Our hospital and school customers disinfect rooms at night, and staff have to stay out while it is done.
We need a mobile robot that drives through the rooms by itself and fills them with disinfectant fog.

1. Volume is 600 a year. Works cost should stay under 2,800 euros, without tooling.
2. It makes at least 1.4 litres of fog an hour, with droplets under 10 µm so that surfaces stay dry. The fog leaves at least 1.1 m above the floor, in several directions, but not toward a person at the controls.
3. It carries 12 litres of water-based disinfectant and works 4 hours on a charge.
4. It is at most 480 mm wide, 600 mm long and 1,500 mm high, turns round within 750 mm, and weighs at most 45 kg empty.
5. It travels at 0.7 m/s or more, climbs 5 degree ramps, and crosses 8 mm door sills at travelling speed. After an emergency stop on the level it halts within 0.5 m.
6. It finds its way without floor markings and notices obstacles on all sides, including chair legs.
7. It charges itself at our station: two sprung pins, 36 mm apart and 105 mm above the floor, reach 15 mm out of a low face that stands 200 mm in front of the wall. An infrared beacon sits between them. The supply is 29.2 V, 5 A.
8. Leaks and overfilling must not reach the electrics. Staff drain the tank without tools.
9. Staff operate it on a touch screen, and can stop it by hand.
10. The part that makes the fog wears out. It must be changed on site with the tank in place.
11. We build cleaning machines, with our own sheet-metal and machine shop. Moulds are bought outside, so each must earn its cost against stock material. We can't paint plastics.

The designer's answer:

## What 50 kg of robot asks of the floor

I allow 38 kg dry; 12 litres bring it to 50 kg. A 5 degree ramp asks 50 × 9.81 × sin 5° = 43 N, and about 52 N with rolling resistance. On 160 mm wheels that is 52 × 0.08 / 2 = 2.1 N m each. At 0.8 m/s they turn at 95 r/min. A direct-drive hub motor rated 3 N m, 4.7 N m at peak, does this without a gearbox.

The high outlet makes the robot tall, so heavy things go low: the battery, motors and a steel base plate sit below 184 mm. The frame above is aluminium.

## Choices that set the layout

| Question | Chosen | Alternative | Why it loses |
|---|---|---|---|
| Fine fog | ultrasonic discs, 72 W | air-blast nozzle | At an assumed 30 l/min and 3 bar, ideal compression takes 69 W, about 140 W in practice: 560 Wh in 4 hours for fog alone |
| Constant depth over the discs | atomizer on a float | atomizer fixed in the tank | The level falls about 200 mm, and the discs need a constant shallow cover |
| Steering | two driven wheels on the middle line | steered axle | It can't turn on the spot |
| Support | four casters, sprung drive wheels | rigid drive wheels | On an uneven floor the casters lift them and they lose grip |
| Scanner | in a slot at 214 mm | on the lid | It would look through fog, past the mast, and over chair legs |
| Mast | 112 mm behind the centre | in the centre | It would block the hatch over the atomizer |

The rear mast has a price: its arm reaches 327 mm from the turning axis, so the turning circle is 655 mm. Against the charging station the arm overhangs the base by about 127 mm, which its 200 mm distance from the wall allows.

## Keeping the drive wheels on the floor

Each hub motor's axle is clamped by its flats in an aluminium carrier, which slides 10 mm up and down on two stainless rods. Two springs of 2.3 N/mm, compressed 13 mm, press it down with 60 N. With about 32 N of its own weight, each wheel bears 92 N. At a friction of 0.6 the pair grips with 110 N.

At a ramp's foot the wheels hang about 5 mm lower. The springs then give 37 N a side, and the grip falls to about 83 N, less what the bushes' friction takes. Stiffer springs would take load off the casters, which keep the robot upright.

The casters have 50 mm wheels and stand inside the light diffusers, whose lower edge clears the floor by 17 mm.

## Fog from a falling level

At 1.7 MHz the capillary-wave relation gives droplets of about 3 µm. The three-disc atomizer makes 1.6 l/h, so 12 litres last up to 7.5 hours, less what the float can't reach at the bottom, and the battery sets the shift. It stands loose in the basket of a ring float that travels 200 mm on two rods.

A sealed fan draws air through slots in the neck and pushes it into the tank. Fog leaves past a splash baffle and up a 75 mm pipe. Three arms point left, right and rear, away from the screen. Their 32 mm square bores add up to 3,072 mm², close to the 2,827 mm² of the 60 mm outlet, so nothing chokes the flow at the head.

## Where spilled liquid goes

An overflow starts near 14 litres. The 51 mm between its lower edge and the air duct hold about 3 litres more. Its hose, and a drip tray under the tank's well and drain hose, lead into a hood at the rear that sheds liquid outside the body. The drain is a quarter-turn plug valve.

## Seeing through the waist

The scanner looks out between base and body, through a gap of 44 mm. Four 16 mm spacers and one 50 mm cable duct cross it. Seen from the scanner they hide about 38 degrees in five sectors. A push at the head can reach about 60 N before a full robot tips sideways over a wheel: 490 N × 0.153 m / 1.3 m. At the spacers' feet that makes 67 N m, or 210 N on each M6 screw, which is little against 20.1 mm² × 210 MPa = 4.2 kN at yield, even in the softest grade, A4-50.

## Pieces, and where a mould earns its cost

| Pieces | Material | Process and what it asks |
|---|---|---|
| Base plate 5 mm, deck 3 mm | mild steel | laser cut, powder coated; flat outlines |
| Body floor, shelf, top plate | aluminium 5052 | laser cut, 3 mm |
| Uprights | aluminium 6063 | sawn T-slot profile, tapped ends |
| Carriers, axle caps | aluminium 6061 | milled |
| Guide rods | stainless 303 | turned |
| Brackets | mild steel, 2 mm | laser cut and bent |
| Outer covers | ABS, mostly 3 mm | moulded in their colour; draft, slides for windows |
| Tank | HDPE, 5 mm | rotationally moulded shut, then opened |
| Tank cover, hatch | PVC, 10 mm | routed sheet |
| Mast, riser, arms | PVC | sawn tube |
| Riser foot, mast collar, nut | PVC | turned from thick tube |
| Hub, arm sockets | PVC | moulded |
| Float | PP | moulded, lid welded on |
| Gaskets | closed-cell EPDM | die cut |

The cost aim and the limit on moulds decide the fog path: standard pipe, with turned fittings cemented on. Of this pipework, only the head's hub and arm sockets are moulded, for their sloping square joints. The covers do get moulds. They need curves, bosses and windows, and moulded colour replaces the paint that the shop can't apply.

## Power, stop and leads

The station's 29.2 V suits eight lithium iron phosphate cells at 3.65 V. A 20 Ah pack holds 25.6 × 20 = 512 Wh. Two brass contacts behind a window in the rear door meet the pins, with the beacon's receiver between them.

The stop button stands on the front of the lid, 0.86 m above the floor. At the back it would lie under the rear arm's fog, and below the screen it would sit too low. It ends the fog at once, and the driver brakes at 0.8 m/s². Later a relay cuts the drive supply and another shorts the motor windings.

Also bought are the scanner, depth camera, computer, motor driver, 7-inch display, fan and valve.

One bundle rises through the duct behind the scanner. Motor leads leave through the hollow axles in a slack loop. The mast has no wires. The stop button's lead has a three-pole plug under the lid, which can't be swapped with the two-pole ones of fan and atomizer.

## Building it, and getting back in

The base is built upward: posts, drive units, battery, deck. Body floor, tank shelf and uprights follow. The fog unit is built on the tank's cover and lowered in. Then come the body's covers, and after them atomizer, hatch, lid and mast.

The battery comes out through the rear door, after contact block and power rack. For the atomizer, mast, cap, collar nut and lid come off, and the stop button's lead is unplugged; four knurled nuts then free a hatch over a 100 × 144 mm opening.

## Check against the brief

| Need | Verdict |
|---|---|
| 600 a year, 2,800 euros | not costed, which has to be done before release; served by pipe, laser-cut plates, sawn profile and gearless motors |
| Fog 1.4 l/h, under 10 µm | 1.6 l/h rated, about 3 µm calculated; to be tested |
| Outlet above 1.1 m, away from the user | met: arm mouths centred near 1.32 m, none in front, where screen and stop button are |
| 12 litres | met: they stand 200 mm deep, 29 mm below the overflow |
| 4 hours | missed with ageing, holding brakes or more cameras: 512 Wh / 125 W = 4.1 h, to be tested, leaves no reserve for them, so the pack must grow, for which only a larger base has room; by how much has to be worked out |
| Size | met: 430 × 532 × 1,336 mm, of 480 × 600 × 1,500 allowed |
| Turning within 750 mm | met: 655 mm |
| 45 kg empty | 38 kg by estimate, which leaves 7 kg for the larger base, casters and pack, the brakes and the added cameras; still to be worked out |
| 0.7 m/s | met: 0.8 m/s |
| 5 degree ramp | motor torque met: 2.1 of the rated 3 N m; grip to be tested at the foot and on wet floors |
| 8 mm sill | to be tested at speed |
| Stop in 0.5 m | met on the level if the driver responds within 0.12 s, which has to be measured: 0.8² / (2 × 0.8) = 0.40 m leaves 0.1 m for it |
| Way without floor markings | scanner and computer map the rooms; to be tested |
| Obstacles on all sides | missed in part: 38 degrees are hidden; depth cameras on the upper body must cover them, their number to be worked out and their sight through fog to be tested |
| Charging station | fit met: the pins spring in by about 4 mm; homing to be tested |
| Spills, draining | routes provided; missed at fast overfilling, still to be tested; draining without tools met: the valve turns by hand, 18 mm below the well's floor |
| Screen, hand stop | met, once a guard keeps the stop button's lead off the fan |
| Fog part changed on site | met, with the head and lid off: the atomizer is 76 mm across, the hatch's opening 100 mm |
| Shop limits | no painted plastics: met; 19 moulds, the tank's included: their return at 600 a year is not costed, and must be worked out mould by mould |

These weak spots must all be cured:

- **Rest on a sill:** full, it climbs only about 4 mm from rest, so a stop on an 8 mm sill can strand it. The casters need larger wheels, their size to be worked out with the larger base.
- **Push at the head:** empty, it starts to rock at 182 N × 0.097 m / 1.3 m = 14 N fore and aft, and with the casters trailing inward at 182 N × 0.072 m / 1.3 m = 10 N sideways. The casters must stand further out on a larger base, at most 480 mm wide; how far has to be worked out and tested, as it costs grip at a ramp's foot.
- **Braking downhill:** on a 5 degree ramp, slope and braking add up to 1.66 m/s², while casters lift at an estimated 1.7; braking at 0.9 m/s² would make it 1.76. The margin is still too thin. Casters at least 15 mm further out fore and aft raise the limit to 1.7 × 112 / 97 = 1.96, to be tested.
- **No holding brake:** unpowered on such a ramp it creeps at an estimated 0.1 m/s, so it parks on the level. After a stop on the ramp it could run into someone, so the drive wheels need spring-applied brakes that close at standstill; their size and place have to be worked out.
- **Overhangs:** the scanner can't see table tops above its plane. It could hit one and tip, so the new cameras must see them too.
- **Overflow:** its 8 mm bore passes only 1 to 2 l/min, so filling has to stop at the full signal. Elbow and hose must be widened, and the filler narrowed until they pass all that it lets in, which has to be measured.
- **Lead over the fan:** the stop button's lead crosses about 37 mm above the fan's open blades, with slack for lifting the lid. If they rub it through, its cores can touch, and the button no longer stops the robot. The fan needs a wire guard, held by its four screws.

To the buyer: the model that follows doesn't yet have the larger base and battery, the casters further out and on larger wheels, the holding brakes, the added cameras, the fan's guard, or the wider overflow and narrower filler. All of them hold up its release; without the larger battery, the robot falls short of 4 hours.

design.py (build123d, millimetres) builds the pieces and their assembly, and ends with product, the parts list, where each made piece names the folder of its shop programs. Its other words: bodies: what moves as one, the first standing still; joins: how the copies of a body hold; joints: a tree, each at 0 in the pose drawn; stops: copies that meet at the end of a range; rolls: how it runs on the floor; springs: their two ends; cables: drawn only; order: each copy with the way it comes from, and how far; show: about six seconds of the product at work; along: threaded on before the wire is fixed; carries: the load of its use; yearly: how many are made in a year; spec: the ratings, loads, sizes and flows of such a product; drives: what moves each axis; tools: tool points with their payload. Part 1 of 4:

FILE: design.py
"""Disinfection fog robot: a round two-wheel base, a tank with an ultrasonic atomizer, and a mast with three fog arms.

The front faces -y. Bearings (angles round the robot) count from the front toward +x.
"""

from functools import cache
from math import cos, hypot, radians, sin, sqrt, tan

from build123d import *


# ---- General
PLATE = 3  # frame plates, liners and top cover
SHEET = 2  # bent brackets
BEND_R = 2
WALL = 3  # moulded shells
DRAFT = 0.6
CLEAR = {3: 3.4, 4: 4.5, 5: 5.5, 6: 6.6}  # ISO 273 medium clearance holes
CLINCH = {3: 4.2, 4: 5.4, 5: 6.4}  # holes for self-clinching nuts and standoffs
TAP_DRILL = {3: 2.5, 4: 3.3, 5: 4.2, 6: 5, 8: 6.8, 10: 8.5, 12: 10.5}
UP = (Align.CENTER, Align.CENTER, Align.MIN)
DOWN = (Align.CENTER, Align.CENTER, Align.MAX)


def lean(height, angle=DRAFT):
    """How far a drafted wall leans over a height."""
    return height * tan(radians(angle))


def at_bearing(radius, bearing, y0=0):
    return (radius * sin(radians(bearing)), y0 - radius * cos(radians(bearing)))


def both_sides(*points):
    return [(side * x, y) for x, y in points for side in (1, -1)]


def shifted(points, origin):
    return [(x + origin[0], y + origin[1]) for x, y in points]


def four_corners(x, y):
    return both_sides((x, -y), (x, y))


def round_about(radius, *bearings, y0=0):
    return both_sides(*(at_bearing(radius, b, y0) for b in bearings))


# ---- The frame, from the floor up
CHASSIS_Z, CHASSIS_R, CHASSIS_T = 66, 194, 5
CHASSIS_TOP = CHASSIS_Z + CHASSIS_T
POST_D, POST_L, POST_THREAD = 16, 110, 15
DECK_Z = CHASSIS_TOP + POST_L
DECK_TOP = DECK_Z + PLATE
SPACER_L = 58
FLOOR_Z, FLOOR_R = DECK_TOP + SPACER_L, 189
FLOOR_TOP = FLOOR_Z + PLATE
BAY_L = 123
SHELF_Z = FLOOR_TOP + BAY_L
SHELF_TOP = SHELF_Z + PLATE
UPRIGHT_W, UPRIGHT_L = 20, 344
TOP_Z, TOP_R = SHELF_TOP + UPRIGHT_L, 186
TOP_TOP = TOP_Z + PLATE
POSTS = four_corners(122, 118)
SPACERS = both_sides((80, -70), (80, 95))
BAY_POSTS = four_corners(150, 70)
UPRIGHTS = round_about(172, 45, 135)
DUCT_AT, DUCT_D, DUCT_WALL, DUCT_HOLE = (0, 126), 50, 1.8, 42  # the cables' way through the scanner slot

# ---- Base shell, skirt and light
BASE_R, BASE_Z, BASE_H, BASE_EDGE = 200, 50, 142, 2
BASE_FLANGE_R, BASE_FLANGE_T = 178, 3.5
BASE_SCREWS = round_about(186, 30, 78, 102, 150)
SENSOR_Z, SENSOR_W, SENSOR_H = 118, 86, 44
POCKET_Y, POCKET_W, POCKET_H, POCKET_WALL = -186, 76, 26, 2
SLIT_Z, SLIT_W, SLIT_H = 114, 68, 10
DOOR_Z, DOOR_W, DOOR_H, DOOR_GAP = 124, 180, 118, 0.5  # rear door to fuses, power board and battery
DOOR_SCREWS, DOOR_BOSS, DOOR_SEAT = both_sides((47, 91), (47, 114)), 12.5, 8.6  # x and height
DOCK_Z, DOCK_W, DOCK_H = 105, 76, 32  # the door's window for the charging dock's pins
SKIRT_R, SKIRT_Z, SKIRT_FLANGE_R = 194.5, 34, 176.5
SKIRT_SCREWS = round_about(181.5, 19, 52, 128, 161)
LIGHT_R, LIGHT_Z, LIGHT_WALL, LIGHT_SPAN = 190.5, 17, 2, 61
LIGHT_H = CHASSIS_Z - WALL - LIGHT_Z
LINER_Z = DECK_TOP + BASE_FLANGE_T

# ---- Lower body shell
BAND_R, BAND_Z, BAND_H = 202, 236, 44
NOTCH_Z, NOTCH_FOOT, NOTCH_MOUTH = 14, 98, 109  # height over the band's edge, and half widths
SEAM_R, SEAM_Z = 194, SHELF_TOP + WALL
LOWER_H = SEAM_Z - BAND_Z
LIP_H, BODY_FLANGE_R, BODY_TAB = 6, TOP_R + 1, 14  # the flange lifts off past the top plate
BODY_SCREWS = round_about(177, 60, 120) + [at_bearing(177, b) for b in (0, 180)]
SPEAKER_Z, SPEAKER_HOLE = 310, 2.5
SPEAKER_RINGS = {0: (10, 20, 29, 39), 22.5: (14, 23, 33, 43)}  # first ray: radii of the rings of eight holes
SERVICE_Z, SERVICE_W, SERVICE_H, SERVICE_R = 317, 140, 68, 10  # rear window to the switch, socket and drain

# ---- Upper body shells, screen and side panels
BODY_R, BODY_H = 190, TOP_TOP - SEAM_Z
SHOULDER_R, SHOULDER_H, SHOULDER_Y = 179.5, 390, 80
SEAM_GAP = 0.2
SCREEN_Y, SCREEN_Z, SCREEN_LEAN = -190, 659, 13
VIEW_W, VIEW_H = 148, 91
BEZEL_W, BEZEL_T = 182, 3.5
BEZEL_TOP, BEZEL_SIDE, BEZEL_CHIN, BEZEL_FLARE = 63, -56, -67, 11  # along the screen, from its middle
POD = [(BEZEL_T, 5.5, 0), (26, 9, 8), (80, 36, 22)]  # the white surround: depth behind the bezel's face, width round it, and its chin's drop
POD_BLEND = 7
DISPLAY_W, DISPLAY_H, DISPLAY_T = 158, 100, 4
BEZEL_BOSSES = four_corners(84.5, 36)
REBATE_Z, DISPLAY_GASKET, BEZEL_BACK = -1.5, 1.5, -BEZEL_T - WALL
DIMPLE_BALL, DIMPLE_DEPTH, DIMPLE_PITCH = 6, 0.7, 11
DIMPLES = [(26, 499, 4), (29.3, 493.5, 5), (32.6, 488, 7), (35.9, 471.5, 10), (39.2, 521, 5), (42.5, 559.5, 2)]  # bearing, lowest height, count
PANEL_WALL = 2.5
PANEL_CROWN = [(200.5, 30), (207, 186), (199.5, 336), (184, 395)]  # radius and height over the seam
PANEL_ROOT = 132  # the x at which the outline is drawn
PANEL_EDGE = [(0, 38), (70, 48), (133, 140), (111, 255), (61, SHOULDER_H - 0.2)]  # half width and height over the seam
PANEL_SCREWS, COUNTERSINK_D = [(y, z) for y in (-25, 25) for z in (110, 300)], 6.72

# ---- Neck and lid
NECK_Z = TOP_TOP + PLATE
WAIST_R, WAIST_H, NECK_R, NECK_STEP, NECK_H = 166, 15, 176, 23, 44
SPIGOT_H = 8
VENT_W, VENT_H, VENT_PITCH, VENT_COUNT = 3, 10, 2.5, 29
NECK_SCREWS, NECK_TAB = round_about(153, 50, 138), 4.5
LID_R, LID_H, LID_DOME, LID_EDGE = 177, 99, 26, 18
LID_Z = NECK_Z + NECK_H
LID_PLAY, SPIGOT_WALL = 0.7, 1.6
NECK_BORE = LID_R - WALL - LID_PLAY - SPIGOT_WALL
MAST_AT, SEAT_R, SEAT_Z = (0, 112), 60, 845
FILLER_AT, CAP_D, CAP_TOP = (108, 48), 56, 857
CUP_R, CUP_Z, CUP_HOLE, GUTTER_W = CAP_D / 2 + 16, 830, 45, 6  # a dish with room for fingers round the cap, and its gutter
CAP_FLUTES, CAP_FLUTE_D, CAP_FLUTE_DEPTH, CAP_FLUTE_H = 16, 6, 1.5, 14
STOP_AT, STOP_Z, STOP_SEAT_R, STOP_HOLE = (0, -110), 859, 20, 22.4  # flat seat of a 22 mm stop button (IEC 60947-5-1)

# ---- Mast and head
MAST_D, MAST_WALL, MAST_Z = 75, 2.3, 866  # 75 mm PVC pipe
COLLAR_D, COLLAR_TOP, COLLAR_THREAD = 84, 914, 90
COLLAR_FLUTES, COLLAR_FLUTE_DEPTH, COLLAR_FLUTE_H = 24, 0.6, 33
MAST_SOCKET, MAST_LEAD, MAST_LEAD_ANGLE = MAST_D + 0.5, 3, 20  # a dry socket for pipe of 75 +0.3, and the lead-in for its O-ring
SCREW_SEAT_D, SCREW_SEAT_R = 5, MAST_D / 2 - 1.2  # the set screw's seat in the mast
NUT_D, NUT_H = 116, 34
NUT_LIP, NUT_RELIEF, NUT_FLUTES, FLUTE_D, FLUTE_DEPTH, FLUTE_H = 4, 4, 20, 10, 1.5, 22
HUB_R, HUB_Z, HUB_H, HUB_EDGE = 48, 1226, 94, 2.4
ARM_W, ARM_WALL, ARM_RISE, ARM_Z = 35, 1.5, 9, 59  # ARM_Z: where the arms' axes meet, over the hub's rim
ARM_FROM, ARM_TO, SOCKET_FROM, SOCKET_TO, SOCKET_W = 54, 215, 36, 85, 40.5  # the sockets are moulded apart from the hub
ARM_TURNS = (0, 90, 180)
CEMENT_GAP = 0.2  # on the diameter of each solvent-cemented socket

# ---- Drive wheels and suspension
WHEEL_D, WHEEL_W, TRACK = 160, 45, 306
AXLE_Z = WHEEL_D / 2
AXLE_D, AXLE_FLATS = 17, 14
WHEEL_BAY_X, WHEEL_BAY_Y = 125, 88
LEAD_NOTCH_X, LEAD_NOTCH_W = 68, 24  # the motor lead's bend sinks into this notch of the base plate as the wheel drops
TRAVEL = 10  # each way
ROD_X, ROD_Y, ROD_D, ROD_HEAD, ROD_THREAD = 106, 45, 11.85, 18, 18  # the rods run with 0.1 of play once the bushes are pressed in
RODS = four_corners(ROD_X, ROD_Y)
PILOT_HOLE, PILOT_D, PILOT_L = 9, 8.96, 2.5  # each rod's ends stand in reamed holes of base plate and deck
BUFFER_D, BUFFER_T = 19, 3
BUSH_BORE, BUSH_D, BUSH_L, BUSH_FLANGE, BUSH_PRESS = 12, 14, 15, 1, 0.06
CARRIER_W, CARRIER_L, CARRIER_H, CARRIER_R = 32, 122, 56, 12
CARRIER_Z = CHASSIS_TOP + BUFFER_T + TRAVEL + BUSH_FLANGE
CARRIER_TOP = CARRIER_Z + CARRIER_H
ROD_L = CARRIER_TOP + BUSH_FLANGE + TRAVEL + BUFFER_T - CHASSIS_TOP  # up to the shoulder
AXLE_SLOT, CARRIER_SLOT = AXLE_D + 0.1, AXLE_Z + AXLE_FLATS / 2 - CARRIER_Z
AXLE_CAP_L, AXLE_CAP_H, AXLE_CAP_FLOOR, AXLE_CAP_R = 46, 23, 12, 4
AXLE_CAP_Z = AXLE_Z - AXLE_FLATS / 2 - AXLE_CAP_FLOOR  # leaves 1 mm to the carrier, so the screws (7 N m) clamp the flats
AXLE_SCREWS, AXLE_THREAD = four_corners(9, 15.5), 14
SPRING_D, SPRING_WIRE, SPRING_COILS, SPRING_FREE = 25, 2, 5, 53  # 2.3 N/mm, 30 N as fitted
SPRING_L = DECK_Z - CARRIER_TOP
# The drive wheels bear 183 N, which gives 110 N of grip; a 5 degree ramp asks 52 N. The casters keep 182 N empty and 300 N full.
# With their trail against them they stay down to 10 degrees or 1.7 m/s2 fore and aft, and to 7.5 degrees sideways; past that the outer wheel's
# springs bear the robot. The driver holds it to 0.8 m/s and 0.8 m/s2. Full, it takes a 4 mm step from rest; the 8 mm sill on the run is still to be tested.
CASTERS, CASTER_HOLES = four_corners(88, 113), four_corners(19, 19)
CASTER_D, CASTER_W, CASTER_TRAIL, CASTER_PLATE = 50, 20, 16, 3

# ---- What the base carries
BATTERY_W, BATTERY_L, BATTERY_H = 120, 220, 100
PAD_W, PAD_L, PAD_T, PAD_SQUEEZE, PAD_Z = 90, 40, 3, 1, 30  # on the front rack; it presses the battery against the rear one
BATTERY_Y, BATTERY_PLAY = (PAD_T - PAD_SQUEEZE) / 2, 0.5  # the battery slides rearward out of its straps
STRAP_W, STRAP_Y, STRAP_FOOT, STRAP_SCREW = 24, 52, 85, 76
RACK_Y = BATTERY_L / 2 + BATTERY_Y  # the two electronics racks are the battery's end stops
DRIVER_Z, DRIVER_FLANGE, DRIVER_TERMINALS, DRIVER_HOLES = 127, 4, 72, four_corners(70, 40)
BOARD_T, BOARD_CORNER = 1.6, 3
POWER_W, POWER_H, POWER_Z, POWER_HOLES, POWER_STANDOFF = 140, 70, 113, four_corners(52, 30), 8
POWER_SOCKETS = {"battery": (-54, -15), "drive": (56, -15), "front light": (-61, 14), "rear light": (61, 14),
                 "dock": (-39, 22), "charger": (-21, 22), "switch": (-9, 26), "stop": (7, 26), "control": (27, 22),
                 "sense": (0, -29), "receiver": (-20, -29), "brake": (49, 21)}
STANDOFF_D, PLUG_Z = CLINCH[3], BOARD_T + 4
CAMERA_Y, CAMERA_HOLES = -156, both_sides((22.5, 0))
LIDAR_AT, LIDAR_D, LIDAR_HOLES, LIDAR_LEAD = (0, -124), 76, both_sides((45, 0)), (0, -153)
LIDAR_EARS, LIDAR_EAR_W, LIDAR_EAR_T = 102, 12, 3
BLOCK_W, BLOCK_H, BLOCK_Y, BLOCK_L, BLOCK_WALL, BLOCK_FOOT = 110, 50, 186, 26, 10, 11
BLOCK_SCREWS, CONTACTS = both_sides((30, 168)), (-18, 18)
CONTACT_D, CONTACT_T, CONTACT_L = 20, 3, 22
CONTACT_NUT, TERMINAL_T = 4.7, 1
TERMINAL_Y = BLOCK_Y - BLOCK_WALL - CONTACT_NUT  # one nut holds each contact in the block, and a second locks the ring terminal against it
RECEIVER_THREAD, RECEIVER_L = 8, 14
RELAY_BEARING, RELAY_R, RELAY_HOLES, RELAY_FLANGE, RELAY_H = -28, 172, both_sides((19, 0)), 2, 42
RELAY = Rot(0, 0, RELAY_BEARING) * Pos(0, -RELAY_R, CHASSIS_TOP)
RELAY_SCREWS = [tuple((RELAY * Pos(x, y)).position)[:2] for x, y in RELAY_HOLES]
LIGHT_BEARINGS, LIGHT_HOLE = (53, 233), 10
LIGHT_LEADS = [at_bearing(166, b) for b in LIGHT_BEARINGS]

# ---- The bay under the tank
COMPUTER_AT, COMPUTER_FLANGE, COMPUTER_HOLES = (-78, -2), 2, four_corners(56, 45)
CONTROL_AT, CONTROL_W, CONTROL_H, CONTROL_HOLES, CONTROL_STANDOFF = (88, 0), 80, 110, four_corners(35, 50), 10
CONTROL_SOCKETS = {"supply": (6, 46), "driver": (-22, 46), "computer": (-32, 28), "link": (-33, 10), "low": (-22, -47), "full": (-10, -47),
    "atomizer": (8, -46), "fan": (22, -47), "sense": (11, 7)}
SPEAKER_Y, SPEAKER_FLANGE, SPEAKER_SCREWS = -176, 3, four_corners(32, 32)
PANEL_Y = 148
SWITCH_AT, SOCKET_AT, VALVE_AT = (-42, 312), (-12, 328), (48, 308)  # x and height on the service panel
CHARGE_THREAD, CHARGE_DEPTH = 16, 13  # a GX16 panel socket
HOOD_R, HOOD_WALL, HOOD_DRAFT, HOOD_SCREWS = BAND_R + 2, 2, 2, both_sides((56, 338))
TRAY_Z, TRAY_R, TRAY_WALL, TRAY_DEPTH, TRAY_FALL = 303, 88, 2, 9.5, 1  # the rim's height; the depth under the drain, and the floor's slope
SPOUT_W, SPOUT_Z, SPOUT_END, SPOUT_SLOT = 30, 296, PANEL_Y + 8, 8  # the tray's way out through the service panel
TRAY_LEGS, TRAY_LEG_R = [(16, -90), (84, 116)], 6.5
HOSE_D, HOSE_BORE, HOSE_GRIP, CLIP_W = 13, 10, 12, 6
LINER_SCREWS = round_about(172, 28, 148)
GROMMETS, GROMMET_HOLE = [(-60, -148), (60, -148)], 20

# Angle brackets: width and height of the wall, width and length of the foot, and the foot's screws
RACK = (150, 104, 96, 40, both_sides((32, 32)))
CAMERA_BRACKET = (70, 55, 70, 22, both_sides((24, 14)))
SPEAKER_BRACKET = (86, 108, 86, 27, both_sides((35, 19)))
SERVICE_PANEL = (170, 118, 100, 22, both_sides((22, 14)))


def foot_screws(bracket, y, way):
    """Where a bracket's foot is screwed down, if its wall's back is at y and its foot points that way."""
    return [(x, y + way * v) for x, v in bracket[4]]


CASTER_SCREWS = [p for caster in CASTERS for p in shifted(CASTER_HOLES, caster)]
STRAP_SCREWS = four_corners(STRAP_SCREW, STRAP_Y)
RACK_SCREWS = {way: foot_screws(RACK, way * RACK_Y, way) for way in (-1, 1)}
CAMERA_SCREWS = foot_screws(CAMERA_BRACKET, CAMERA_Y + SHEET, -1)
BAY_FEET = {"computer": shifted(COMPUTER_HOLES, COMPUTER_AT), "speaker bracket": foot_screws(SPEAKER_BRACKET, SPEAKER_Y, 1), "tray": TRAY_LEGS,
            "service panel": foot_screws(SERVICE_PANEL, PANEL_Y, 1)}
BAY_SCREWS = [p for places in BAY_FEET.values() for p in places]

# ---- Tank and fog unit
TANK_Y, TANK_R, TANK_H, TANK_WALL, TANK_DRAFT, MOUTH_R = 10, 150, 326, 5, 1, 132
WELL_R, WELL_H, DRAIN_THREAD = 66, 50, 16
OVERFLOW_X, OVERFLOW_Y, OVERFLOW_Z, OVERFLOW_END = 22, 149, 610, 302  # its flat seat on the tank, and the height of the hose's mouth
GASKET_T = 12  # squeezed to 8: 27 to 40 % over the tank's scatter
COVER_T, COVER_SOCKET = 10, 6
COVER_Z = TOP_Z - COVER_T
COVER_SCREWS = round_about(139, 30, 90, 150, y0=TANK_Y)
OUTLET_D, FILLER_D, FILLER_BORE = 60, 40, 31
FAN_AT, FAN_W, FAN_H, FAN_HOLES, FAN_GASKET = (0, -70), 80, 25, four_corners(35.75, 35.75), 3
FAN_SEAT_D, FAN_SEAT = 88, 2  # the gasket's recess; the fan's corners bear on the hatch
AIR_DUCT_L = 70
HATCH_AT, HATCH_W, HATCH_L, HATCH_R = (0, -39), 100, 144, 30  # the opening in the tank's cover
HATCH_SEAL, HATCH_GASKET, HATCH_LAP, HATCH_EAR = 8, 4.5, 13, 9  # the gasket's width and thickness; the top plate stops its squeeze at 3
HATCH_STUDS, HATCH_TOP = both_sides((70, -64), (70, -14)), TOP_TOP + COVER_T
FOG_PLUGS, FOG_PLUG_D, FOG_PLUG_L = {"fan": (96, -48), "atomizer": (118, -48)}, 15, 48
STOP_PLUG = (-95, 30)  # of the same size, but with three poles, so it can't be swapped with those two
GLAND_AT, LEVEL_AT = (-30, -5), {"low": (-118, TANK_Y), "full": (-85, 92)}
BAFFLE_Y, BAFFLE_W, BAFFLE_T, BAFFLE_DROP, BAFFLE_FOOT, BAFFLE_L = 66, 80, 1, 36, 20, 68
BAFFLE_SCREWS = both_sides((25, BAFFLE_Y - 12))
FLOAT_Z, FLOAT_R, FLOAT_BORE, FLOAT_H, FLOAT_WALL, BASKET_H, FLOAT_LIFT = 388, 95, 48, 38, 2, 50, 200
GUIDES, GUIDE_D, GUIDE_BORE, STOP_COLLAR = both_sides((72, 0)), 10, 11, 8
GUIDE_L = COVER_Z - FLOAT_Z + STOP_COLLAR
ATOMIZER_R, ATOMIZER_H = 38, 30
NEST_RIBS, NEST_RIB_T, NEST_FOOT, NEST_H, NEST_PLAY = 4, 1.8, 3, 30, 0.4  # the ribs that carry and centre the atomizer
LOW_STEM, FULL_STEM = 320, 150
ANTENNA_AT = (-108, -48)
COLLAR_Z, RISER_SOCKET, RING_Z = 806, 25, 876
FILLER_Z = TOP_Z - COVER_SOCKET
FOOT_D, FOOT_FLOOR, FOOT_SOCKET = 86, 4, 44  # the riser's socket, to ISO 727
RISER_Z = TOP_Z + FOOT_FLOOR
CAP_H, CAP_BORE, CAP_SEAL, CAP_PITCH = 24, 20, 3, 4
FILLER_L = CAP_TOP - CAP_H + CAP_BORE - CAP_SEAL + 1 - FILLER_Z  # squeezes the foam seal by 1
HUB_BUSH_H, HUB_SOCKET, FOG_BORE = 38, 34, 68
TANK_AT = (0, TANK_Y)
GUIDES_AT = shifted(GUIDES, TANK_AT)
RISER_SLOTS, SLOT_L, SLOT_W, SLOT_TURN = both_sides((54, -137)), 36, 12, 20  # the cables' way past the tank
BASKET_HOLES = round_about(30, 45, 135) + [(0, 0)]
RISER_L, MAST_L = COLLAR_Z + RISER_SOCKET - RISER_Z, HUB_Z + HUB_SOCKET - MAST_Z
COLLAR_H, COLLAR_FLANGE_D, COLLAR_SEAT = COLLAR_TOP - COLLAR_Z, 102, SEAT_Z - WALL - COLLAR_Z
COLLAR_THREAD_TOP, COLLAR_RELIEF, COLLAR_SCREW_Z = COLLAR_SEAT + 28, 4, COLLAR_H - 12
RING_GROOVE_D, RING_GROOVE_W = MAST_D + 3.2, 2.8  # for a 75 x 2 O-ring
HUB_BUSH_R = HUB_R - WALL - CEMENT_GAP / 2
FILLER_THREAD, FILLER_NOSE, FILLER_NOSE_D, CAP_RELIEF = 16, 3, 35, 7


def on_cover(*points):
    return shifted(points, (0, -TANK_Y))


COVER_TAPS = {4: on_cover(*COVER_SCREWS, *BAFFLE_SCREWS), 10: on_cover(*LEVEL_AT.values())}
COVER_PORTS = [  # place, bore, and its socket's diameter and depth
    (*on_cover(MAST_AT), OUTLET_D, MAST_D + CEMENT_GAP, COVER_SOCKET),
    (*on_cover(FILLER_AT), FILLER_BORE, FILLER_D + CEMENT_GAP, COVER_SOCKET),
]
HATCH_TAPS = {4: shifted(FAN_HOLES, FAN_AT), 12: [GLAND_AT]}

# ---- Bought units
AXLE_END = ROD_X - CARRIER_W / 2 - 2 - TRACK / 2
BEARINGS_Z, DRUM_R = (-19, 8), 62
CASTER_AXLE = (0, CASTER_TRAIL, CASTER_D / 2 - CHASSIS_Z)
STRIP_Z = (27, 37)
COMPUTER_PORTS, COMPUTER_L, PORT_Z = (-33, -11, 11, 33), 110, 16
ATOMIZER_LEAD = (-22, -13)
VALVE_PLUG, VALVE_BORE, VALVE_TAIL, VALVE_SPOUT = 13, 8, -28, 34
ELBOW_DROP, ELBOW_REACH, DRAIN_SEAL = 14.4, 32, 1.6  # the seal as squeezed
HOSE_FROM = Vector(0, TANK_Y + ELBOW_REACH, SHELF_TOP - WELL_H - DRAIN_SEAL - ELBOW_DROP)  # the tips of the two barbs
HOSE_TO = Vector(VALVE_AT[0], PANEL_Y + SHEET + VALVE_TAIL, VALVE_AT[1])
OVERFLOW_AT = (OVERFLOW_X, TANK_Y + OVERFLOW_Y + DRAIN_SEAL + ELBOW_DROP)  # the overflow hose hangs here, outside the bay


# ======================================================================== Sketches and bodies that pieces share
def section(*points, plane=Plane.XZ):
    """A closed outline; a third number rounds that corner."""
    with BuildSketch() as sketch:
        Polygon(*(p[:2] for p in points), align=None)
        for x, y, radius in (p for p in points if len(p) == 3):
            fillet(sketch.vertices().sort_by_distance((x, y, 0))[0], radius)
    face = sketch.face()
    return plane * (face if face.normal_at().Z > 0 else -face)


def spun(*points):
    """A body of revolution about z, from (radius, height) corners."""
    return Solid.revolve(section(*points), 360, Axis.Z)


def rounded(plane, width, height, radius):
    with BuildSketch(plane) as sketch:
        RectangleRounded(width, height, radius)
    return sketch.sketch


def facing_front(y, z=0):
    return Plane(origin=(0, y, z), x_dir=(1, 0, 0), z_dir=(0, -1, 0))


def facing_rear(y, z=0):
    return Plane(origin=(0, y, z), x_dir=(-1, 0, 0), z_dir=(0, 1, 0))


# ======================================================================== Base covers
def base_inside(z):
    return BASE_R - WALL - lean(z)


def door_outline(inset=0):
    return rounded(facing_rear(165, DOOR_Z - BASE_Z), DOOR_W - 2 * inset, DOOR_H - 2 * inset, 8 - inset)


def base_body(inset=0):
    return spun((0, 0), (BASE_R - inset, 0), (BASE_R - inset - lean(BASE_H), BASE_H), (0, BASE_H))


def base_seam(way):
    """Where the base's front (way = -1) or rear half ends, over the wheels."""
    return Plane(origin=(0, way * SEAM_GAP / 2, BASE_H / 2), z_dir=(0, way, way * lean(1)))


def base_half(way):
    """Its top flange slides in between the deck and the black liner, so it comes off with the body in place."""
    under, over, rim = DECK_TOP - BASE_Z, LINER_Z - BASE_Z, BASE_R - lean(BASE_H)
    with BuildPart() as shell:
        add(spun((BASE_R, 0, BASE_EDGE), (rim, BASE_H, BASE_EDGE), (rim - WALL + 0.2, BASE_H), (rim - WALL, over), (BASE_FLANGE_R, over),
                 (BASE_FLANGE_R + 0.2, under), (base_inside(under), under), (base_inside(0), 0)).rotate(Axis.Z, -90 * way))
        split(bisect_by=base_seam(way), keep=Keep.TOP)
        with Locations(*((x, y, under) for x, y in BASE_SCREWS if y * way > 0)):
            Cylinder(CLEAR[4] / 2, BASE_FLANGE_T, align=UP, mode=Mode.SUBTRACT)
    return shell.part


def make_base_shell():
    with BuildPart() as shell:
        add(base_half(-1))
        extrude(rounded(facing_front(-185, SENSOR_Z - BASE_Z), SENSOR_W, SENSOR_H, 3), 20, mode=Mode.SUBTRACT)
    return shell.part


def make_rear_base_shell():
    with BuildPart() as shell:
        add(base_half(1))
        extrude(door_outline(), 40, mode=Mode.SUBTRACT)
    return shell.part


def door_prism():
    with BuildPart() as prism:
        extrude(door_outline(DOOR_GAP - lean(10, 1)), 40, taper=1)
    return prism.part


def door_bosses():
    return [Pos(x, 0, 0) * facing_rear(BLOCK_Y, z - BASE_Z).location for x, z in DOOR_SCREWS]


def make_base_door():
    """Lies flush in the base shell, on four bosses that are screwed to the contact block."""
    with BuildPart() as door:
        add(base_body())
        add(base_body(WALL), mode=Mode.SUBTRACT)
        with Locations(*door_bosses()):
            Cone(DOOR_BOSS / 2, DOOR_BOSS / 2 + 0.15, 6.5, align=UP)
            Cylinder(CLEAR[4] / 2, WALL, align=UP, mode=Mode.SUBTRACT)
            with Locations((0, 0, WALL)):
                Cone(DOOR_SEAT / 2, DOOR_SEAT / 2 + 0.2, 10, align=UP, mode=Mode.SUBTRACT)
        add(door_prism(), mode=Mode.INTERSECT)
        extrude(rounded(facing_rear(BLOCK_Y, DOCK_Z - BASE_Z), DOCK_W, DOCK_H, 8), 20, taper=-1, mode=Mode.SUBTRACT)
    return door.part


def pocket_hollow(grow=0):
    floor = facing_front(POCKET_Y + grow, SLIT_Z - SENSOR_Z)
    mouth = facing_front(-BASE_R + WALL)
    return Solid.make_loft([rounded(floor, POCKET_W + 2 * grow, POCKET_H + 2 * grow, 2 + grow).wire(),
                            rounded(mouth, SENSOR_W + 4 * grow, SENSOR_H + 4 * grow, 3 + grow).wire()], ruled=True)


def behind_base_shell(depth):
    """All that lies further than depth inside the base shell, with z = 0 at the sensor's height."""
    z = SENSOR_Z - BASE_Z
    return spun((0, -40), (base_inside(z - 40) - depth, -40), (base_inside(z + 40) - depth, 40), (0, 40))


def make_sensor_pocket():
    """The recess with the camera's slit, cemented behind the base shell's window."""
    with BuildPart() as pocket:
        extrude(rounded(facing_front(-180), SENSOR_W + 16, SENSOR_H + 16, 6), 20)
        add(behind_base_shell(POCKET_WALL), mode=Mode.SUBTRACT)
        add(pocket_hollow(POCKET_WALL))
        add(behind_base_shell(0.05), mode=Mode.INTERSECT)
        add(pocket_hollow(), mode=Mode.SUBTRACT)
        with BuildSketch(facing_front(-180, SLIT_Z - SENSOR_Z)):
            SlotOverall(SLIT_W, SLIT_H)
        extrude(amount=10, mode=Mode.SUBTRACT)
    return pocket.part


def make_skirt():
    """The set-back lip under the base shell; its flange is cut away at the wheels."""
    height = CHASSIS_Z - SKIRT_Z
    top, under = SKIRT_R - lean(height), height - WALL
    with BuildPart() as skirt:
        add(spun((SKIRT_R, 0, BASE_EDGE), (top, height), (SKIRT_FLANGE_R, height), (SKIRT_FLANGE_R, under), (top - WALL, under), (SKIRT_R - WALL, 0)))
        with BuildSketch(Plane.XY.offset(under)):
            Circle(top - WALL)
            Rectangle(2 * SKIRT_R, 2 * WHEEL_BAY_Y, mode=Mode.INTERSECT)
        extrude(amount=WALL, mode=Mode.SUBTRACT)
        with Locations(*((x, y, under) for x, y in SKIRT_SCREWS)):
            Cylinder(CLEAR[4] / 2, WALL, align=UP, mode=Mode.SUBTRACT)
    return skirt.part


def make_diffuser():
    """A blue arc that hangs just inside the skirt, lit from behind; the casters swing within it."""
    under, inner = LIGHT_H - LIGHT_WALL, LIGHT_R - LIGHT_WALL
    with BuildPart() as diffuser:
        add(spun((LIGHT_R, 0), (LIGHT_R - lean(LIGHT_H), LIGHT_H), (SKIRT_FLANGE_R, LIGHT_H), (SKIRT_FLANGE_R, under), (inner - lean(under), under),
            (inner, 0)))
        for side in (1, -1):
            split(bisect_by=Plane(origin=(0, 0, 0), z_dir=(*at_bearing(1, side * (LIGHT_SPAN - 90)), -lean(1, 1))), keep=Keep.TOP)
        with Locations(*((x, y, under) for x, y in SKIRT_SCREWS if y < 0)):
            Cylinder(CLEAR[4] / 2, LIGHT_WALL, align=UP, mode=Mode.SUBTRACT)
    return diffuser.part


# ======================================================================== Body covers
def lower_body(inset=0):
    """The lower body with its notched band; with an inset, the room inside it."""
    top, foot = LOWER_H - inset, SEAM_R + lean(LOWER_H) - inset
    high, low, near, far = BAND_H - inset, NOTCH_Z - inset, NOTCH_FOOT + 0.7 * inset, NOTCH_MOUTH + 0.7 * inset
    with BuildPart() as body:
        add(spun((0, 0), (BAND_R - inset, 0), (BAND_R - inset - lean(high), high), (0, high)).rotate(Axis.Z, 90))
        flank = [(near, low, 5 + inset), (far, high, 8 - inset), (far + 20, high), (far + 20, high + 5)]
        extrude(section(*flank, *((-x, *rest) for x, *rest in reversed(flank)), plane=facing_front(-100)), 110, mode=Mode.SUBTRACT)
        if not inset:
            rim = [e for e in body.edges() if all(hypot((e @ t).X, (e @ t).Y) > BAND_R - 1 and (e @ t).Z > low - 1 for t in (0, 0.5, 1))]
            fillet(rim, 2.4)
        add(spun((0, 0), (foot, 0), (foot - lean(top), top), (0, top)))
    return body.part


def speaker_holes():
    return [at_bearing(r, first + 45 * k) for first, radii in SPEAKER_RINGS.items() for r in radii for k in range(8)]


def make_lower_shell():
    """One ring with band and speaker holes; its top flange lies on the tank shelf, and its lip centres the upper shells."""
    lip = SEAM_R - WALL - 0.3
    with BuildPart() as shell:
        add(lower_body())
        chamfer(shell.edges().group_by(Axis.Z)[-1], 0.6)
        add(lower_body(WALL), mode=Mode.SUBTRACT)
        with BuildSketch(Plane.XY.offset(LOWER_H)):
            Circle(BODY_FLANGE_R)
            for x, y in BODY_SCREWS:
                with Locations((x * 1.04, y * 1.04)):
                    SlotCenterPoint((0, 0), (-x * 0.04, -y * 0.04), BODY_TAB, mode=Mode.SUBTRACT)
            with Locations(*BODY_SCREWS):
                Circle(CLEAR[4] / 2)
        extrude(amount=-WALL, mode=Mode.SUBTRACT)
        add(spun((lip, LOWER_H), (lip - 0.1, LOWER_H + LIP_H - 1), (lip - 0.8, LOWER_H + LIP_H), (lip - 2, LOWER_H + LIP_H), (lip - 2.2, LOWER_H)))
        with BuildSketch(facing_front(-180, SPEAKER_Z - BAND_Z)):
            with Locations(*speaker_holes()):
                Circle(SPEAKER_HOLE / 2)
        extrude(amount=20, mode=Mode.SUBTRACT)
        extrude(rounded(facing_rear(170, SERVICE_Z - BAND_Z), SERVICE_W, SERVICE_H, SERVICE_R), 30, mode=Mode.SUBTRACT)
    return shell.part


def hood_body(inset=0):
    """The service hood's flared outside, with z = 0 on the service panel; with an inset, the room inside it."""
    depth = SEAM_R + 1 - PANEL_Y - SHEET
    inset += lean(depth, HOOD_DRAFT) + 0.3
    with BuildPart() as body:
        extrude(rounded(Plane.XY, SERVICE_W - 2 * inset, SERVICE_H - 2 * inset, SERVICE_R - inset), depth + 20, taper=-HOOD_DRAFT)
    return body.part


def hood_reach():
    return Pos(0, 0, -PANEL_Y - SHEET) * Cylinder(HOOD_R, 2 * SERVICE_H, rotation=(90, 0, 0), mode=Mode.PRIVATE)


def hood_moulding():
    screws = shifted(HOOD_SCREWS, (0, -SERVICE_Z))
    with BuildPart() as tabs:
        with BuildSketch():
            for x, y in screws:
                SlotCenterPoint((x * 1.25, y), (x, y), 14)
            add(holes((CLEAR[4], screws)), mode=Mode.SUBTRACT)
        extrude(amount=HOOD_WALL)
        add(hood_body(HOOD_WALL / 2), mode=Mode.INTERSECT)
    with BuildPart() as hood:
        add(hood_body())
        add(hood_body(HOOD_WALL), mode=Mode.SUBTRACT)
        add(hood_reach(), mode=Mode.INTERSECT)
        add(tabs.part)
    return hood.part


def hood_hose_hole():
    """Where the overflow hose comes down through the hood's roof."""
    return Plane(origin=(-OVERFLOW_AT[0], SERVICE_H / 2, OVERFLOW_AT[1] - PANEL_Y - SHEET), z_dir=(0, -1, 0))


def make_service_hood():
    """Closes the gap between service panel and window. Its floor falls outward, and sheds drips and overflow beyond the band."""
    with BuildPart() as hood:
        add(hood_moulding())
        with Locations(hood_hose_hole()):
            Cylinder(HOSE_D / 2 + 0.5, 10, align=UP, mode=Mode.SUBTRACT)
    return hood.part


def body_radius(z):
    """The upper body's radius at z over the seam."""
    return SEAM_R + (BODY_R - SEAM_R) * z / BODY_H


@cache
def upper_body(inset=0):
    """The upper body, with the shoulders' curve carried all round. A bevel opens the seam."""
    with BuildPart() as body:
        with BuildSketch(Plane.XZ):
            with BuildLine():
                foot = [(SEAM_R - inset, 0)] if inset else [(SEAM_R - WALL - 0.5, -0.1), (SEAM_R, 0.6)]
                Polyline((SHOULDER_R - inset, SHOULDER_H), (0, SHOULDER_H), (0, foot[0][1]), *foot, (BODY_R - inset, BODY_H))
                RadiusArc((BODY_R - inset, BODY_H), (SHOULDER_R - inset, SHOULDER_H), -120)
            make_face()
        revolve(axis=Axis.Z)
    return body.part


def screen_plane(depth=0, z0=SEAM_Z):
    """The bezel's face, or a plane behind it, for a piece whose origin is at height z0."""
    normal = (0, -cos(radians(SCREEN_LEAN)), sin(radians(SCREEN_LEAN)))
    return Plane(origin=(0, SCREEN_Y, SCREEN_Z - z0), x_dir=(1, 0, 0), z_dir=normal).offset(-depth)


def screen_outline(plane, grow, top, drop=0):
    """The bezel's shape: straight sides and an arched chin."""
    half, side = BEZEL_W / 2 + grow, BEZEL_SIDE - grow - drop / 4
    with BuildSketch(plane) as sketch:
        with BuildLine():
            Polyline((-half, side), (-half, top), (half, top), (half, side))
            ThreePointArc((half, side), (0, BEZEL_CHIN - grow - drop), (-half, side))
        make_face()
        fillet(sketch.vertices().group_by(Axis.Y)[0], 9 + grow + drop / 2)
    return sketch.sketch


@cache
def front_body(inset=0):
    """The upper body with the pod that carries the screen."""
    with BuildPart() as body:
        loft([screen_outline(screen_plane(depth + inset / 2), grow - 0.9 * inset, 90, drop) for depth, grow, drop in POD])
        split(bisect_by=Plane.XY.offset(BODY_H + inset), keep=Keep.BOTTOM)
        add(upper_body(inset))
        split(bisect_by=screen_plane(BEZEL_T + inset), keep=Keep.BOTTOM)
    return body.part


def panel_screw_planes():
    """Inside the shells, facing the axis, where the side panels' screws sit."""
    return [Plane(origin=(side * sqrt((body_radius(z) - WALL) ** 2 - y * y), y, z), z_dir=(-side, 0, 0)) for side in (1, -1) for y, z in PANEL_SCREWS]


def half_shell(body, way):
    """The front (way = -1) or rear half of the upper body, with shoulders that close against the neck."""
    foot = NECK_Z - SEAM_Z
    with BuildPart() as shoulder_ends:
        with Locations((0, way * (SHOULDER_Y - WALL / 2), BODY_H)):
            Box(2 * SEAM_R, WALL, SHOULDER_H - BODY_H, align=UP)
        add(upper_body(WALL / 2), mode=Mode.INTERSECT)
        add(spun((0, BODY_H), (WAIST_R + 0.7, BODY_H), (WAIST_R + 0.9, foot + WAIST_H - 0.6), (NECK_R + 0.4, foot + NECK_STEP - 0.6),
            (NECK_R + 0.4, SHOULDER_H), (0, SHOULDER_H)), mode=Mode.SUBTRACT)
    with BuildPart() as shell:
        add(body())
        split(bisect_by=Plane(origin=(0, way * SEAM_GAP / 2, 0), z_dir=(0, way, 0)), keep=Keep.TOP)
        add(body(WALL), mode=Mode.SUBTRACT)
        split(bisect_by=Plane.XY.offset(0.05), keep=Keep.TOP)
        with Locations((0, way * (SHOULDER_Y + 100), BODY_H)):
            Box(500, 200, 100, align=UP, mode=Mode.SUBTRACT)
        add(shoulder_ends.part)
    return shell.part


def panel_screw_hole():
    """Drilled and countersunk from inside for an M3 screw (ISO 10642)."""
    bore, sink = CLEAR[3] / 2, COUNTERSINK_D / 2
    return spun((0, -5), (bore, -5), (bore, bore - sink), (sink + 2, 2), (0, 2))


def screen_window():
    with BuildSketch(screen_plane()) as window:
        RectangleRounded(DISPLAY_W + 3, DISPLAY_H + 3, 2)
        with Locations(*BEZEL_BOSSES):
            RectangleRounded(10, 13, 3)
    return window.sketch


def front_moulding():
    with BuildPart() as shell:
        add(half_shell(front_body, -1))
        on_body = lambda p: abs(hypot(p.X, p.Y) - body_radius(p.Z)) < 0.05 and p.Y < -SHOULDER_Y - WALL
        fillet([e for e in shell.edges().filter_by(GeomType.BSPLINE) if all(on_body(e @ t) for t in (0, 0.5, 1))], POD_BLEND)
        extrude(screen_window(), 9, dir=(0, 1, 0), mode=Mode.SUBTRACT)
        rows = [(side * bearing, low - SEAM_Z + k * DIMPLE_PITCH) for bearing, low, count in DIMPLES for k in range(count) for side in (1, -1)]
        with Locations(*((*at_bearing(body_radius(z) + DIMPLE_BALL - DIMPLE_DEPTH, bearing), z) for bearing, z in rows)):
            Sphere(DIMPLE_BALL, rotation=(0, 0, -90), mode=Mode.SUBTRACT)
    return shell.part


def make_front_shell():
    with BuildPart() as shell:
        add(front_moulding())
        with Locations(*(p for p in panel_screw_planes() if p.origin.Y < 0)):
            add(panel_screw_hole(), mode=Mode.SUBTRACT)
    return shell.part


def make_rear_shell():
    with BuildPart() as shell:
        add(half_shell(upper_body, 1))
        with Locations(*(p for p in panel_screw_planes() if p.origin.Y > 0)):
            add(panel_screw_hole(), mode=Mode.SUBTRACT)
    return shell.part


def panel_prism(inset=0):
    """The side panel's outline, drawn out with its draft: a drop of tangent arcs, cut off at the shoulder."""
    foot, heel, belly, waist, top = PANEL_EDGE
    with BuildPart() as prism:
        with BuildSketch(Plane.YZ.offset(PANEL_ROOT)):
            with BuildLine():
                arc = ThreePointArc((-heel[0], heel[1]), foot, heel)
                lower = TangentArc(heel, belly, tangent=arc % 1)
                middle = TangentArc(belly, waist, tangent=lower % 1)
                upper = TangentArc(waist, top, tangent=middle % 1)
                mirror([lower, middle, upper], Plane.YZ)
                Line(top, (-top[0], top[1]))
            make_face()
            if inset:
                offset(amount=-inset)
        extrude(amount=80, dir=(1, 0, 0), taper=2)
    return prism.part


@cache
def panel_body(inset=0):
    """The side panel's crowned outside; with an inset, the room inside it."""
    crown = [(r - inset, z) for r, z in PANEL_CROWN]
    with BuildPart() as barrel:
        with BuildSketch(Plane.XZ):
            with BuildLine():
                Spline(*crown)
                Polyline(crown[-1], (0, crown[-1][1]), (0, crown[0][1]), crown[0])
            make_face()
        revolve(axis=Axis.Z)
    with BuildPart() as body:
        add(panel_prism(inset))
        add(barrel.part.rotate(Axis.Z, 180), mode=Mode.INTERSECT)
        if not inset:
            fillet(max(body.faces().filter_by(GeomType.REVOLUTION), key=lambda f: f.area).edges(), 3)
    return body.part


def make_side_panel():
    """A grey shield over the seam of the upper shells, which it ties together."""
    seats = [Plane(origin=p.origin, z_dir=(1, 0, 0)) for p in panel_screw_planes() if p.origin.X > 0]
    with BuildPart() as bosses:
        with Locations(*seats):
            Cone(3.9, 4.3, 24, align=UP)
            Cone(2.04, 1.8, 24, align=UP, mode=Mode.SUBTRACT)  # for M3 heat-set inserts
        add(panel_body(PANEL_WALL / 2), mode=Mode.INTERSECT)
    with BuildPart() as panel:
        add(panel_body())
        add(panel_body(PANEL_WALL), mode=Mode.SUBTRACT)
        add(bosses.part)
        add(upper_body(), mode=Mode.SUBTRACT)
    return panel.part


def make_bezel():
    """The black frame of the screen; its face is z = 0."""
    half = BEZEL_W / 2
    with BuildPart() as bezel:
        with BuildSketch():
            add(screen_outline(Plane.XY, 0, BEZEL_TOP))
            with Locations((0, BEZEL_TOP - 10)):
                Rectangle(BEZEL_W + 2 * BEZEL_FLARE, 20)
            with Locations(*both_sides((half + 20, BEZEL_TOP - 21))):
                Circle(20.01, mode=Mode.SUBTRACT)
        extrude(amount=-BEZEL_T)
        chamfer(bezel.faces().sort_by(Axis.Z)[-1].edges(), 1)
        extrude(rounded(Plane.XY.offset(REBATE_Z), DISPLAY_W + 0.6, DISPLAY_H + 0.6, 1), -BEZEL_T, mode=Mode.SUBTRACT)
        extrude(rounded(Plane.XY, VIEW_W, VIEW_H, 1.5), -BEZEL_T, mode=Mode.SUBTRACT)
        with Locations(*((x, y, BEZEL_BACK) for x, y in BEZEL_BOSSES)):
            Cylinder(3.8, WALL, align=UP)
            Cone(2, 1.95, 5, align=UP, mode=Mode.SUBTRACT)  # for M3 heat-set inserts
    return bezel.part


# ======================================================================== Neck, lid and head
def vent_bearings():
    return [middle + (k - (VENT_COUNT - 1) / 2) * VENT_PITCH for middle in (0, 180) for k in range(VENT_COUNT)]


def make_neck():
    """The black stepped ring under the lid. The slots in its waist let the fog fan's air in."""
    top, spigot, bore = NECK_H + SPIGOT_H, LID_R - WALL - LID_PLAY, WAIST_R - WALL
    with BuildPart() as neck:
        add(spun((WAIST_R, 0), (WAIST_R + 0.2, WAIST_H), (NECK_R - 0.3, NECK_STEP, 3), (NECK_R, NECK_H), (spigot, NECK_H), (spigot - 0.1, top - 1),
                 (spigot - 0.7, top), (NECK_BORE + 0.1, top), (NECK_BORE - 0.2, NECK_STEP + 1.5), (bore + 0.2, WAIST_H + 1.8), (bore, 0)))
        with BuildSketch():
            for x, y in NECK_SCREWS:
                SlotCenterPoint((x * 1.05, y * 1.05), (x, y), 14)
            Circle(bore + 1, mode=Mode.INTERSECT)
            with Locations(*NECK_SCREWS):
                Circle(CLEAR[4] / 2, mode=Mode.SUBTRACT)
        extrude(amount=NECK_TAB, taper=DRAFT)
        slot = section((-VENT_W / 2, 0), (VENT_W / 2, 0), (VENT_W / 2 - 0.2, VENT_H), (0.2 - VENT_W / 2, VENT_H), plane=facing_front(2 - bore))
        add([Solid.extrude(slot, (0, -8, 0)).rotate(Axis.Z, b) for b in vent_bearings()], mode=Mode.SUBTRACT)
    return neck.part


@cache
def lid_body(inset=0):
    """The domed lid with the mast's sunk seat, the stop button's raised one and the filler's dish; with an inset, the room inside it."""
    foot, crown, seat = LID_R - inset, LID_H - inset, SEAT_Z - LID_Z - inset
    corner = (foot - lean(crown - LID_DOME), crown - LID_DOME)
    with BuildPart() as body:
        with BuildSketch(Plane.XZ) as profile:
            with BuildLine():
                Polyline((0, crown), (0, 0), (foot, 0), corner)
                Bezier(corner, (foot / 2, crown), (0, crown))
            make_face()
            fillet(profile.vertices().sort_by_distance((*corner, 0))[0], LID_EDGE - inset)
        revolve(axis=Axis.Z)
        with Locations((*MAST_AT, seat)):
            Cone(SEAT_R + 2.2 - inset, SEAT_R + 1.5 - inset, 35, align=DOWN)
            Cone(SEAT_R + inset, SEAT_R + 1.5 + inset, 30, align=UP, mode=Mode.SUBTRACT)
        with Locations((*STOP_AT, STOP_Z - LID_Z - inset)):
            Cone(STOP_SEAT_R + 1.5 - inset, STOP_SEAT_R - inset, 20, align=DOWN)
        with Locations((*FILLER_AT, CUP_Z - LID_Z - inset)):
            Cone(CUP_R + inset, CUP_R + 0.7 + inset, 40, align=UP, mode=Mode.SUBTRACT)
        with BuildSketch(Plane(origin=(*FILLER_AT, CUP_Z - LID_Z - inset), x_dir=(*FILLER_AT, 0), z_dir=(0, 0, 1))):
            Rectangle(2 * CUP_R, GUTTER_W + 2 * inset, align=(Align.MIN, Align.CENTER))
        extrude(amount=30, taper=-2, mode=Mode.SUBTRACT)
    return body.part


def make_lid():
    with BuildPart() as lid:
        add(lid_body())
        add(lid_body(WALL), mode=Mode.SUBTRACT)
        with Locations((*MAST_AT, 60)):
            Cylinder(COLLAR_THREAD / 2 + 0.4, 40, align=UP, mode=Mode.SUBTRACT)
        with Locations((*FILLER_AT, CUP_Z - LID_Z)):
            Cylinder(CUP_HOLE / 2, WALL, align=DOWN, mode=Mode.SUBTRACT)
        with Locations((*STOP_AT, STOP_Z - LID_Z)):
            Cylinder(STOP_HOLE / 2, WALL, align=DOWN, mode=Mode.SUBTRACT)
    return lid.part


def arm_plane(turn, along):
    """Square to an arm, so far from the mast's axis, with z = 0 at the hub's rim."""
    return Plane(Pos(0, 0, ARM_Z) * Rot(0, 0, turn) * Rot(0, 90 - ARM_RISE, 0) * Pos(0, 0, along))


def hub_body(inset=0):
    foot, top = HUB_R - inset, HUB_H - inset
    rim = (foot, 0) if inset else (foot, 0, HUB_EDGE)
    return spun((0, 0), rim, (foot - lean(top), top, 4 - inset), (0, top))


def hub_window(turn, depth):
    """The way through the hub's wall for a socket's sloping spigot."""
    plane = Plane(Rot(0, 0, turn) * Pos(HUB_R - 10, 0, ARM_Z + lean(HUB_R - WALL, ARM_RISE)) * Rot(0, 90, 0))
    with BuildPart() as window:
        extrude(rounded(plane, ARM_W + 1.9, ARM_W + 0.1, 1.5), depth, taper=-DRAFT)
    return window.part


def make_hub():
    """A cup with a square window for each arm."""
    with BuildPart() as hub:
        add(hub_body())
        add([hub_body(WALL)] + [hub_window(turn, 15) for turn in ARM_TURNS], mode=Mode.SUBTRACT)
    return hub.part


def socket_room():
    seat, socket, passage = Plane.XY.offset(ARM_FROM), ARM_W + CEMENT_GAP, ARM_W - 2 * ARM_WALL
    with BuildPart() as room:
        extrude(rounded(seat, socket, socket, 1.8), SOCKET_TO - ARM_FROM, taper=-DRAFT)
        extrude(rounded(seat, passage, passage, 1), SOCKET_FROM - ARM_FROM, taper=DRAFT)
    return room.part


def make_arm_socket():
    """A square sleeve with a saddle and spigot for the hub; z runs along the arm from the mast's axis."""
    with BuildPart() as socket:
        extrude(rounded(Plane.XY.offset(SOCKET_TO), SOCKET_W, SOCKET_W, 3.5), SOCKET_FROM - SOCKET_TO, taper=DRAFT)
        add(arm_plane(0, 0).to_local_coords(hub_body()), mode=Mode.SUBTRACT)
        extrude(rounded(Plane.XY.offset(ARM_FROM), ARM_W, ARM_W, 2), SOCKET_FROM - ARM_FROM, taper=DRAFT)
        add(socket_room(), mode=Mode.SUBTRACT)
    return socket.part


def make_arm():
    """Square PVC tube."""
    with BuildPart() as arm:
        with BuildSketch():
            RectangleRounded(ARM_W, ARM_W, 2)
            RectangleRounded(ARM_W - 2 * ARM_WALL, ARM_W - 2 * ARM_WALL, 2 - ARM_WALL, mode=Mode.SUBTRACT)
        extrude(amount=ARM_TO - ARM_FROM)
    return arm.part


# ======================================================================== Plates
def holes(*groups):
    """A sketch of round holes, from (diameter, places) pairs. Tapped holes have the thread's own diameter."""
    with BuildSketch() as sketch:
        for diameter, places in groups:
            with Locations(*places):
                Circle(diameter / 2)
    return sketch.sketch

def make_base_plate():
    with BuildPart() as plate:
        with BuildSketch() as outline:
            Circle(CHASSIS_R)
            with Locations(*both_sides((WHEEL_BAY_X + 50, 0))):
                Rectangle(100, 2 * WHEEL_BAY_Y, mode=Mode.SUBTRACT)
            with Locations(*both_sides((ROD_X + 5, 0))):
                Rectangle(CARRIER_W + 24, AXLE_CAP_L + 8, mode=Mode.SUBTRACT)
            with Locations(*both_sides((ROD_X, 0))):
                Rectangle(2 * (ROD_X - LEAD_NOTCH_X), LEAD_NOTCH_W, mode=Mode.SUBTRACT)
            fillet(outline.vertices().filter_by(lambda v: abs(v.Y) > 1), 5)
            add(holes((CLEAR[6], POSTS), (PILOT_HOLE, RODS), (5, CASTER_SCREWS), (4, SKIRT_SCREWS + RACK_SCREWS[1] + RACK_SCREWS[-1] + BLOCK_SCREWS),
                      (3, RELAY_SCREWS), (LIGHT_HOLE, LIGHT_LEADS), (CLEAR[5], STRAP_SCREWS), (CLEAR[4], CAMERA_SCREWS)), mode=Mode.SUBTRACT)
        extrude(amount=CHASSIS_T)
    return plate.part


def make_deck():
    """The notch lets the base shell's sensor pocket pass."""
    with BuildPart() as deck:
        with BuildSketch() as outline:
            Circle(CHASSIS_R)
            with Locations((0, -200)):
                Rectangle(SENSOR_W + 24, 38, mode=Mode.SUBTRACT)
            fillet(outline.vertices().filter_by(lambda v: v.Y < -100), 2)
            add(holes((CLEAR[6], POSTS + SPACERS), (PILOT_HOLE, RODS), (CLINCH[4], BASE_SCREWS), (3, shifted(LIDAR_HOLES, LIDAR_AT)),
                (14, [LIDAR_LEAD]), (DUCT_HOLE, [DUCT_AT])), mode=Mode.SUBTRACT)
        extrude(amount=PLATE)
    return deck.part


def make_lower_liner():
    with BuildPart() as liner:
        with BuildSketch():
            Circle(base_inside(BASE_H) - 1.1)
            add(holes((POST_D + 1, SPACERS), (CLEAR[4], BASE_SCREWS), (LIDAR_D + 2, [LIDAR_AT]), (DUCT_D + 0.4, [DUCT_AT])), mode=Mode.SUBTRACT)
            with Locations(LIDAR_AT):
                SlotOverall(LIDAR_EARS + 2, LIDAR_EAR_W + 2, mode=Mode.SUBTRACT)
        extrude(amount=PLATE)
    return liner.part


def make_upper_liner():
    with BuildPart() as liner:
        with BuildSketch():
            Circle(BAND_R - WALL - 1.2)
            add(holes((POST_D + 1, SPACERS), (12, BAY_POSTS), (CLEAR[4], LINER_SCREWS), (9, BAY_SCREWS), (DUCT_D + 0.4, [DUCT_AT])), mode=Mode.SUBTRACT)
        extrude(amount=PLATE)
    return liner.part


def make_body_floor():
    with BuildPart() as floor:
        with BuildSketch():
            Circle(FLOOR_R)
            add(holes((CLEAR[6], SPACERS + BAY_POSTS), (CLINCH[4], LINER_SCREWS + BAY_SCREWS), (STANDOFF_D, shifted(CONTROL_HOLES, CONTROL_AT)),
                (DUCT_HOLE, [DUCT_AT])), mode=Mode.SUBTRACT)
        extrude(amount=PLATE)
    return floor.part


def make_tank_shelf():
    """Carries the tank, whose well it centres."""
    with BuildPart() as shelf:
        with BuildSketch():
            Circle(FLOOR_R)
            add(holes((CLEAR[6], BAY_POSTS + UPRIGHTS), (CLINCH[4], BODY_SCREWS), (GROMMET_HOLE, GROMMETS), (2 * WELL_R + 14, [(0, TANK_Y)]),
                (HOSE_D + 2, [OVERFLOW_AT])), mode=Mode.SUBTRACT)
        extrude(amount=PLATE)
    return shelf.part


def riser_slots():
    return [Pos(x, y) * Rot(0, 0, SLOT_TURN if x > 0 else -SLOT_TURN) for x, y in RISER_SLOTS]


def hatch_outline(grow=0):
    return rounded(Plane(origin=HATCH_AT), HATCH_W + 2 * grow, HATCH_L + 2 * grow, HATCH_R + grow)


def make_top_plate():
    """Presses the tank's cover on its gasket. It is cut back where screen and the lower shell's tabs pass."""
    with BuildPart() as plate:
        with BuildSketch() as outline:
            Circle(TOP_R)
            Rectangle(2 * TOP_R, 2 * 164, mode=Mode.INTERSECT)
            fillet(outline.vertices().filter_by(lambda v: abs(v.Y) > 1), 10)
            add(hatch_outline(HATCH_SEAL + 1), mode=Mode.SUBTRACT)
            with Locations(*riser_slots()):
                SlotOverall(SLOT_L, SLOT_W, mode=Mode.SUBTRACT)
            for x, y in (p for p in BODY_SCREWS if abs(p[0]) > 1):
                SlotCenterPoint((x * 1.1, y * 1.1), (x, y), BODY_TAB + 3, mode=Mode.SUBTRACT)
            add(holes((CLEAR[6], UPRIGHTS), (4, NECK_SCREWS + HATCH_STUDS), (CLEAR[4], COVER_SCREWS), (CLEAR[5], GUIDES_AT), (FOOT_D + 1, [MAST_AT]),
                (FILLER_D + 3, [FILLER_AT]), (14, LEVEL_AT.values())), mode=Mode.SUBTRACT)
        extrude(amount=PLATE)
    return plate.part


def make_top_cover():
    """The black ledge round the neck; it holds the upper shells down."""
    front = screen_plane(BEZEL_T, 0).from_local_coords((0, BEZEL_TOP + 2)).Y
    with BuildPart() as cover:
        with BuildSketch():
            Circle(BODY_R)
            Polygon((-108, -152), (-97, front), (97, front), (108, -152), align=None)
            with Locations((0, front - 20)):
                Rectangle(2 * BODY_R, 40, mode=Mode.SUBTRACT)
            Rectangle(2 * BODY_R + 10, 2 * SHOULDER_Y + 0.8, mode=Mode.SUBTRACT)
            Circle(WAIST_R + 0.2)
            Circle(WAIST_R - 10, mode=Mode.SUBTRACT)
            add(holes((18, NECK_SCREWS)))
            add(holes((CLEAR[4], NECK_SCREWS), (12, UPRIGHTS)), mode=Mode.SUBTRACT)
        extrude(amount=PLATE)
    return cover.part


def make_display_plate():
    """Clamps the display in the bezel, and the bezel on the shell."""
    with BuildPart() as plate:
        with BuildSketch():
            RectangleRounded(BEZEL_W - 2, DISPLAY_H + 8, 8)
            RectangleRounded(114, 64, 4, mode=Mode.SUBTRACT)
            add(holes((CLEAR[3], BEZEL_BOSSES)), mode=Mode.SUBTRACT)
        extrude(amount=SHEET)
    return plate.part


def make_sensor_glass():
    with BuildPart() as glass:
        with BuildSketch():
            RectangleRounded(POCKET_W + 2, SLIT_H + 12, 3)
        extrude(amount=2)
    return glass.part
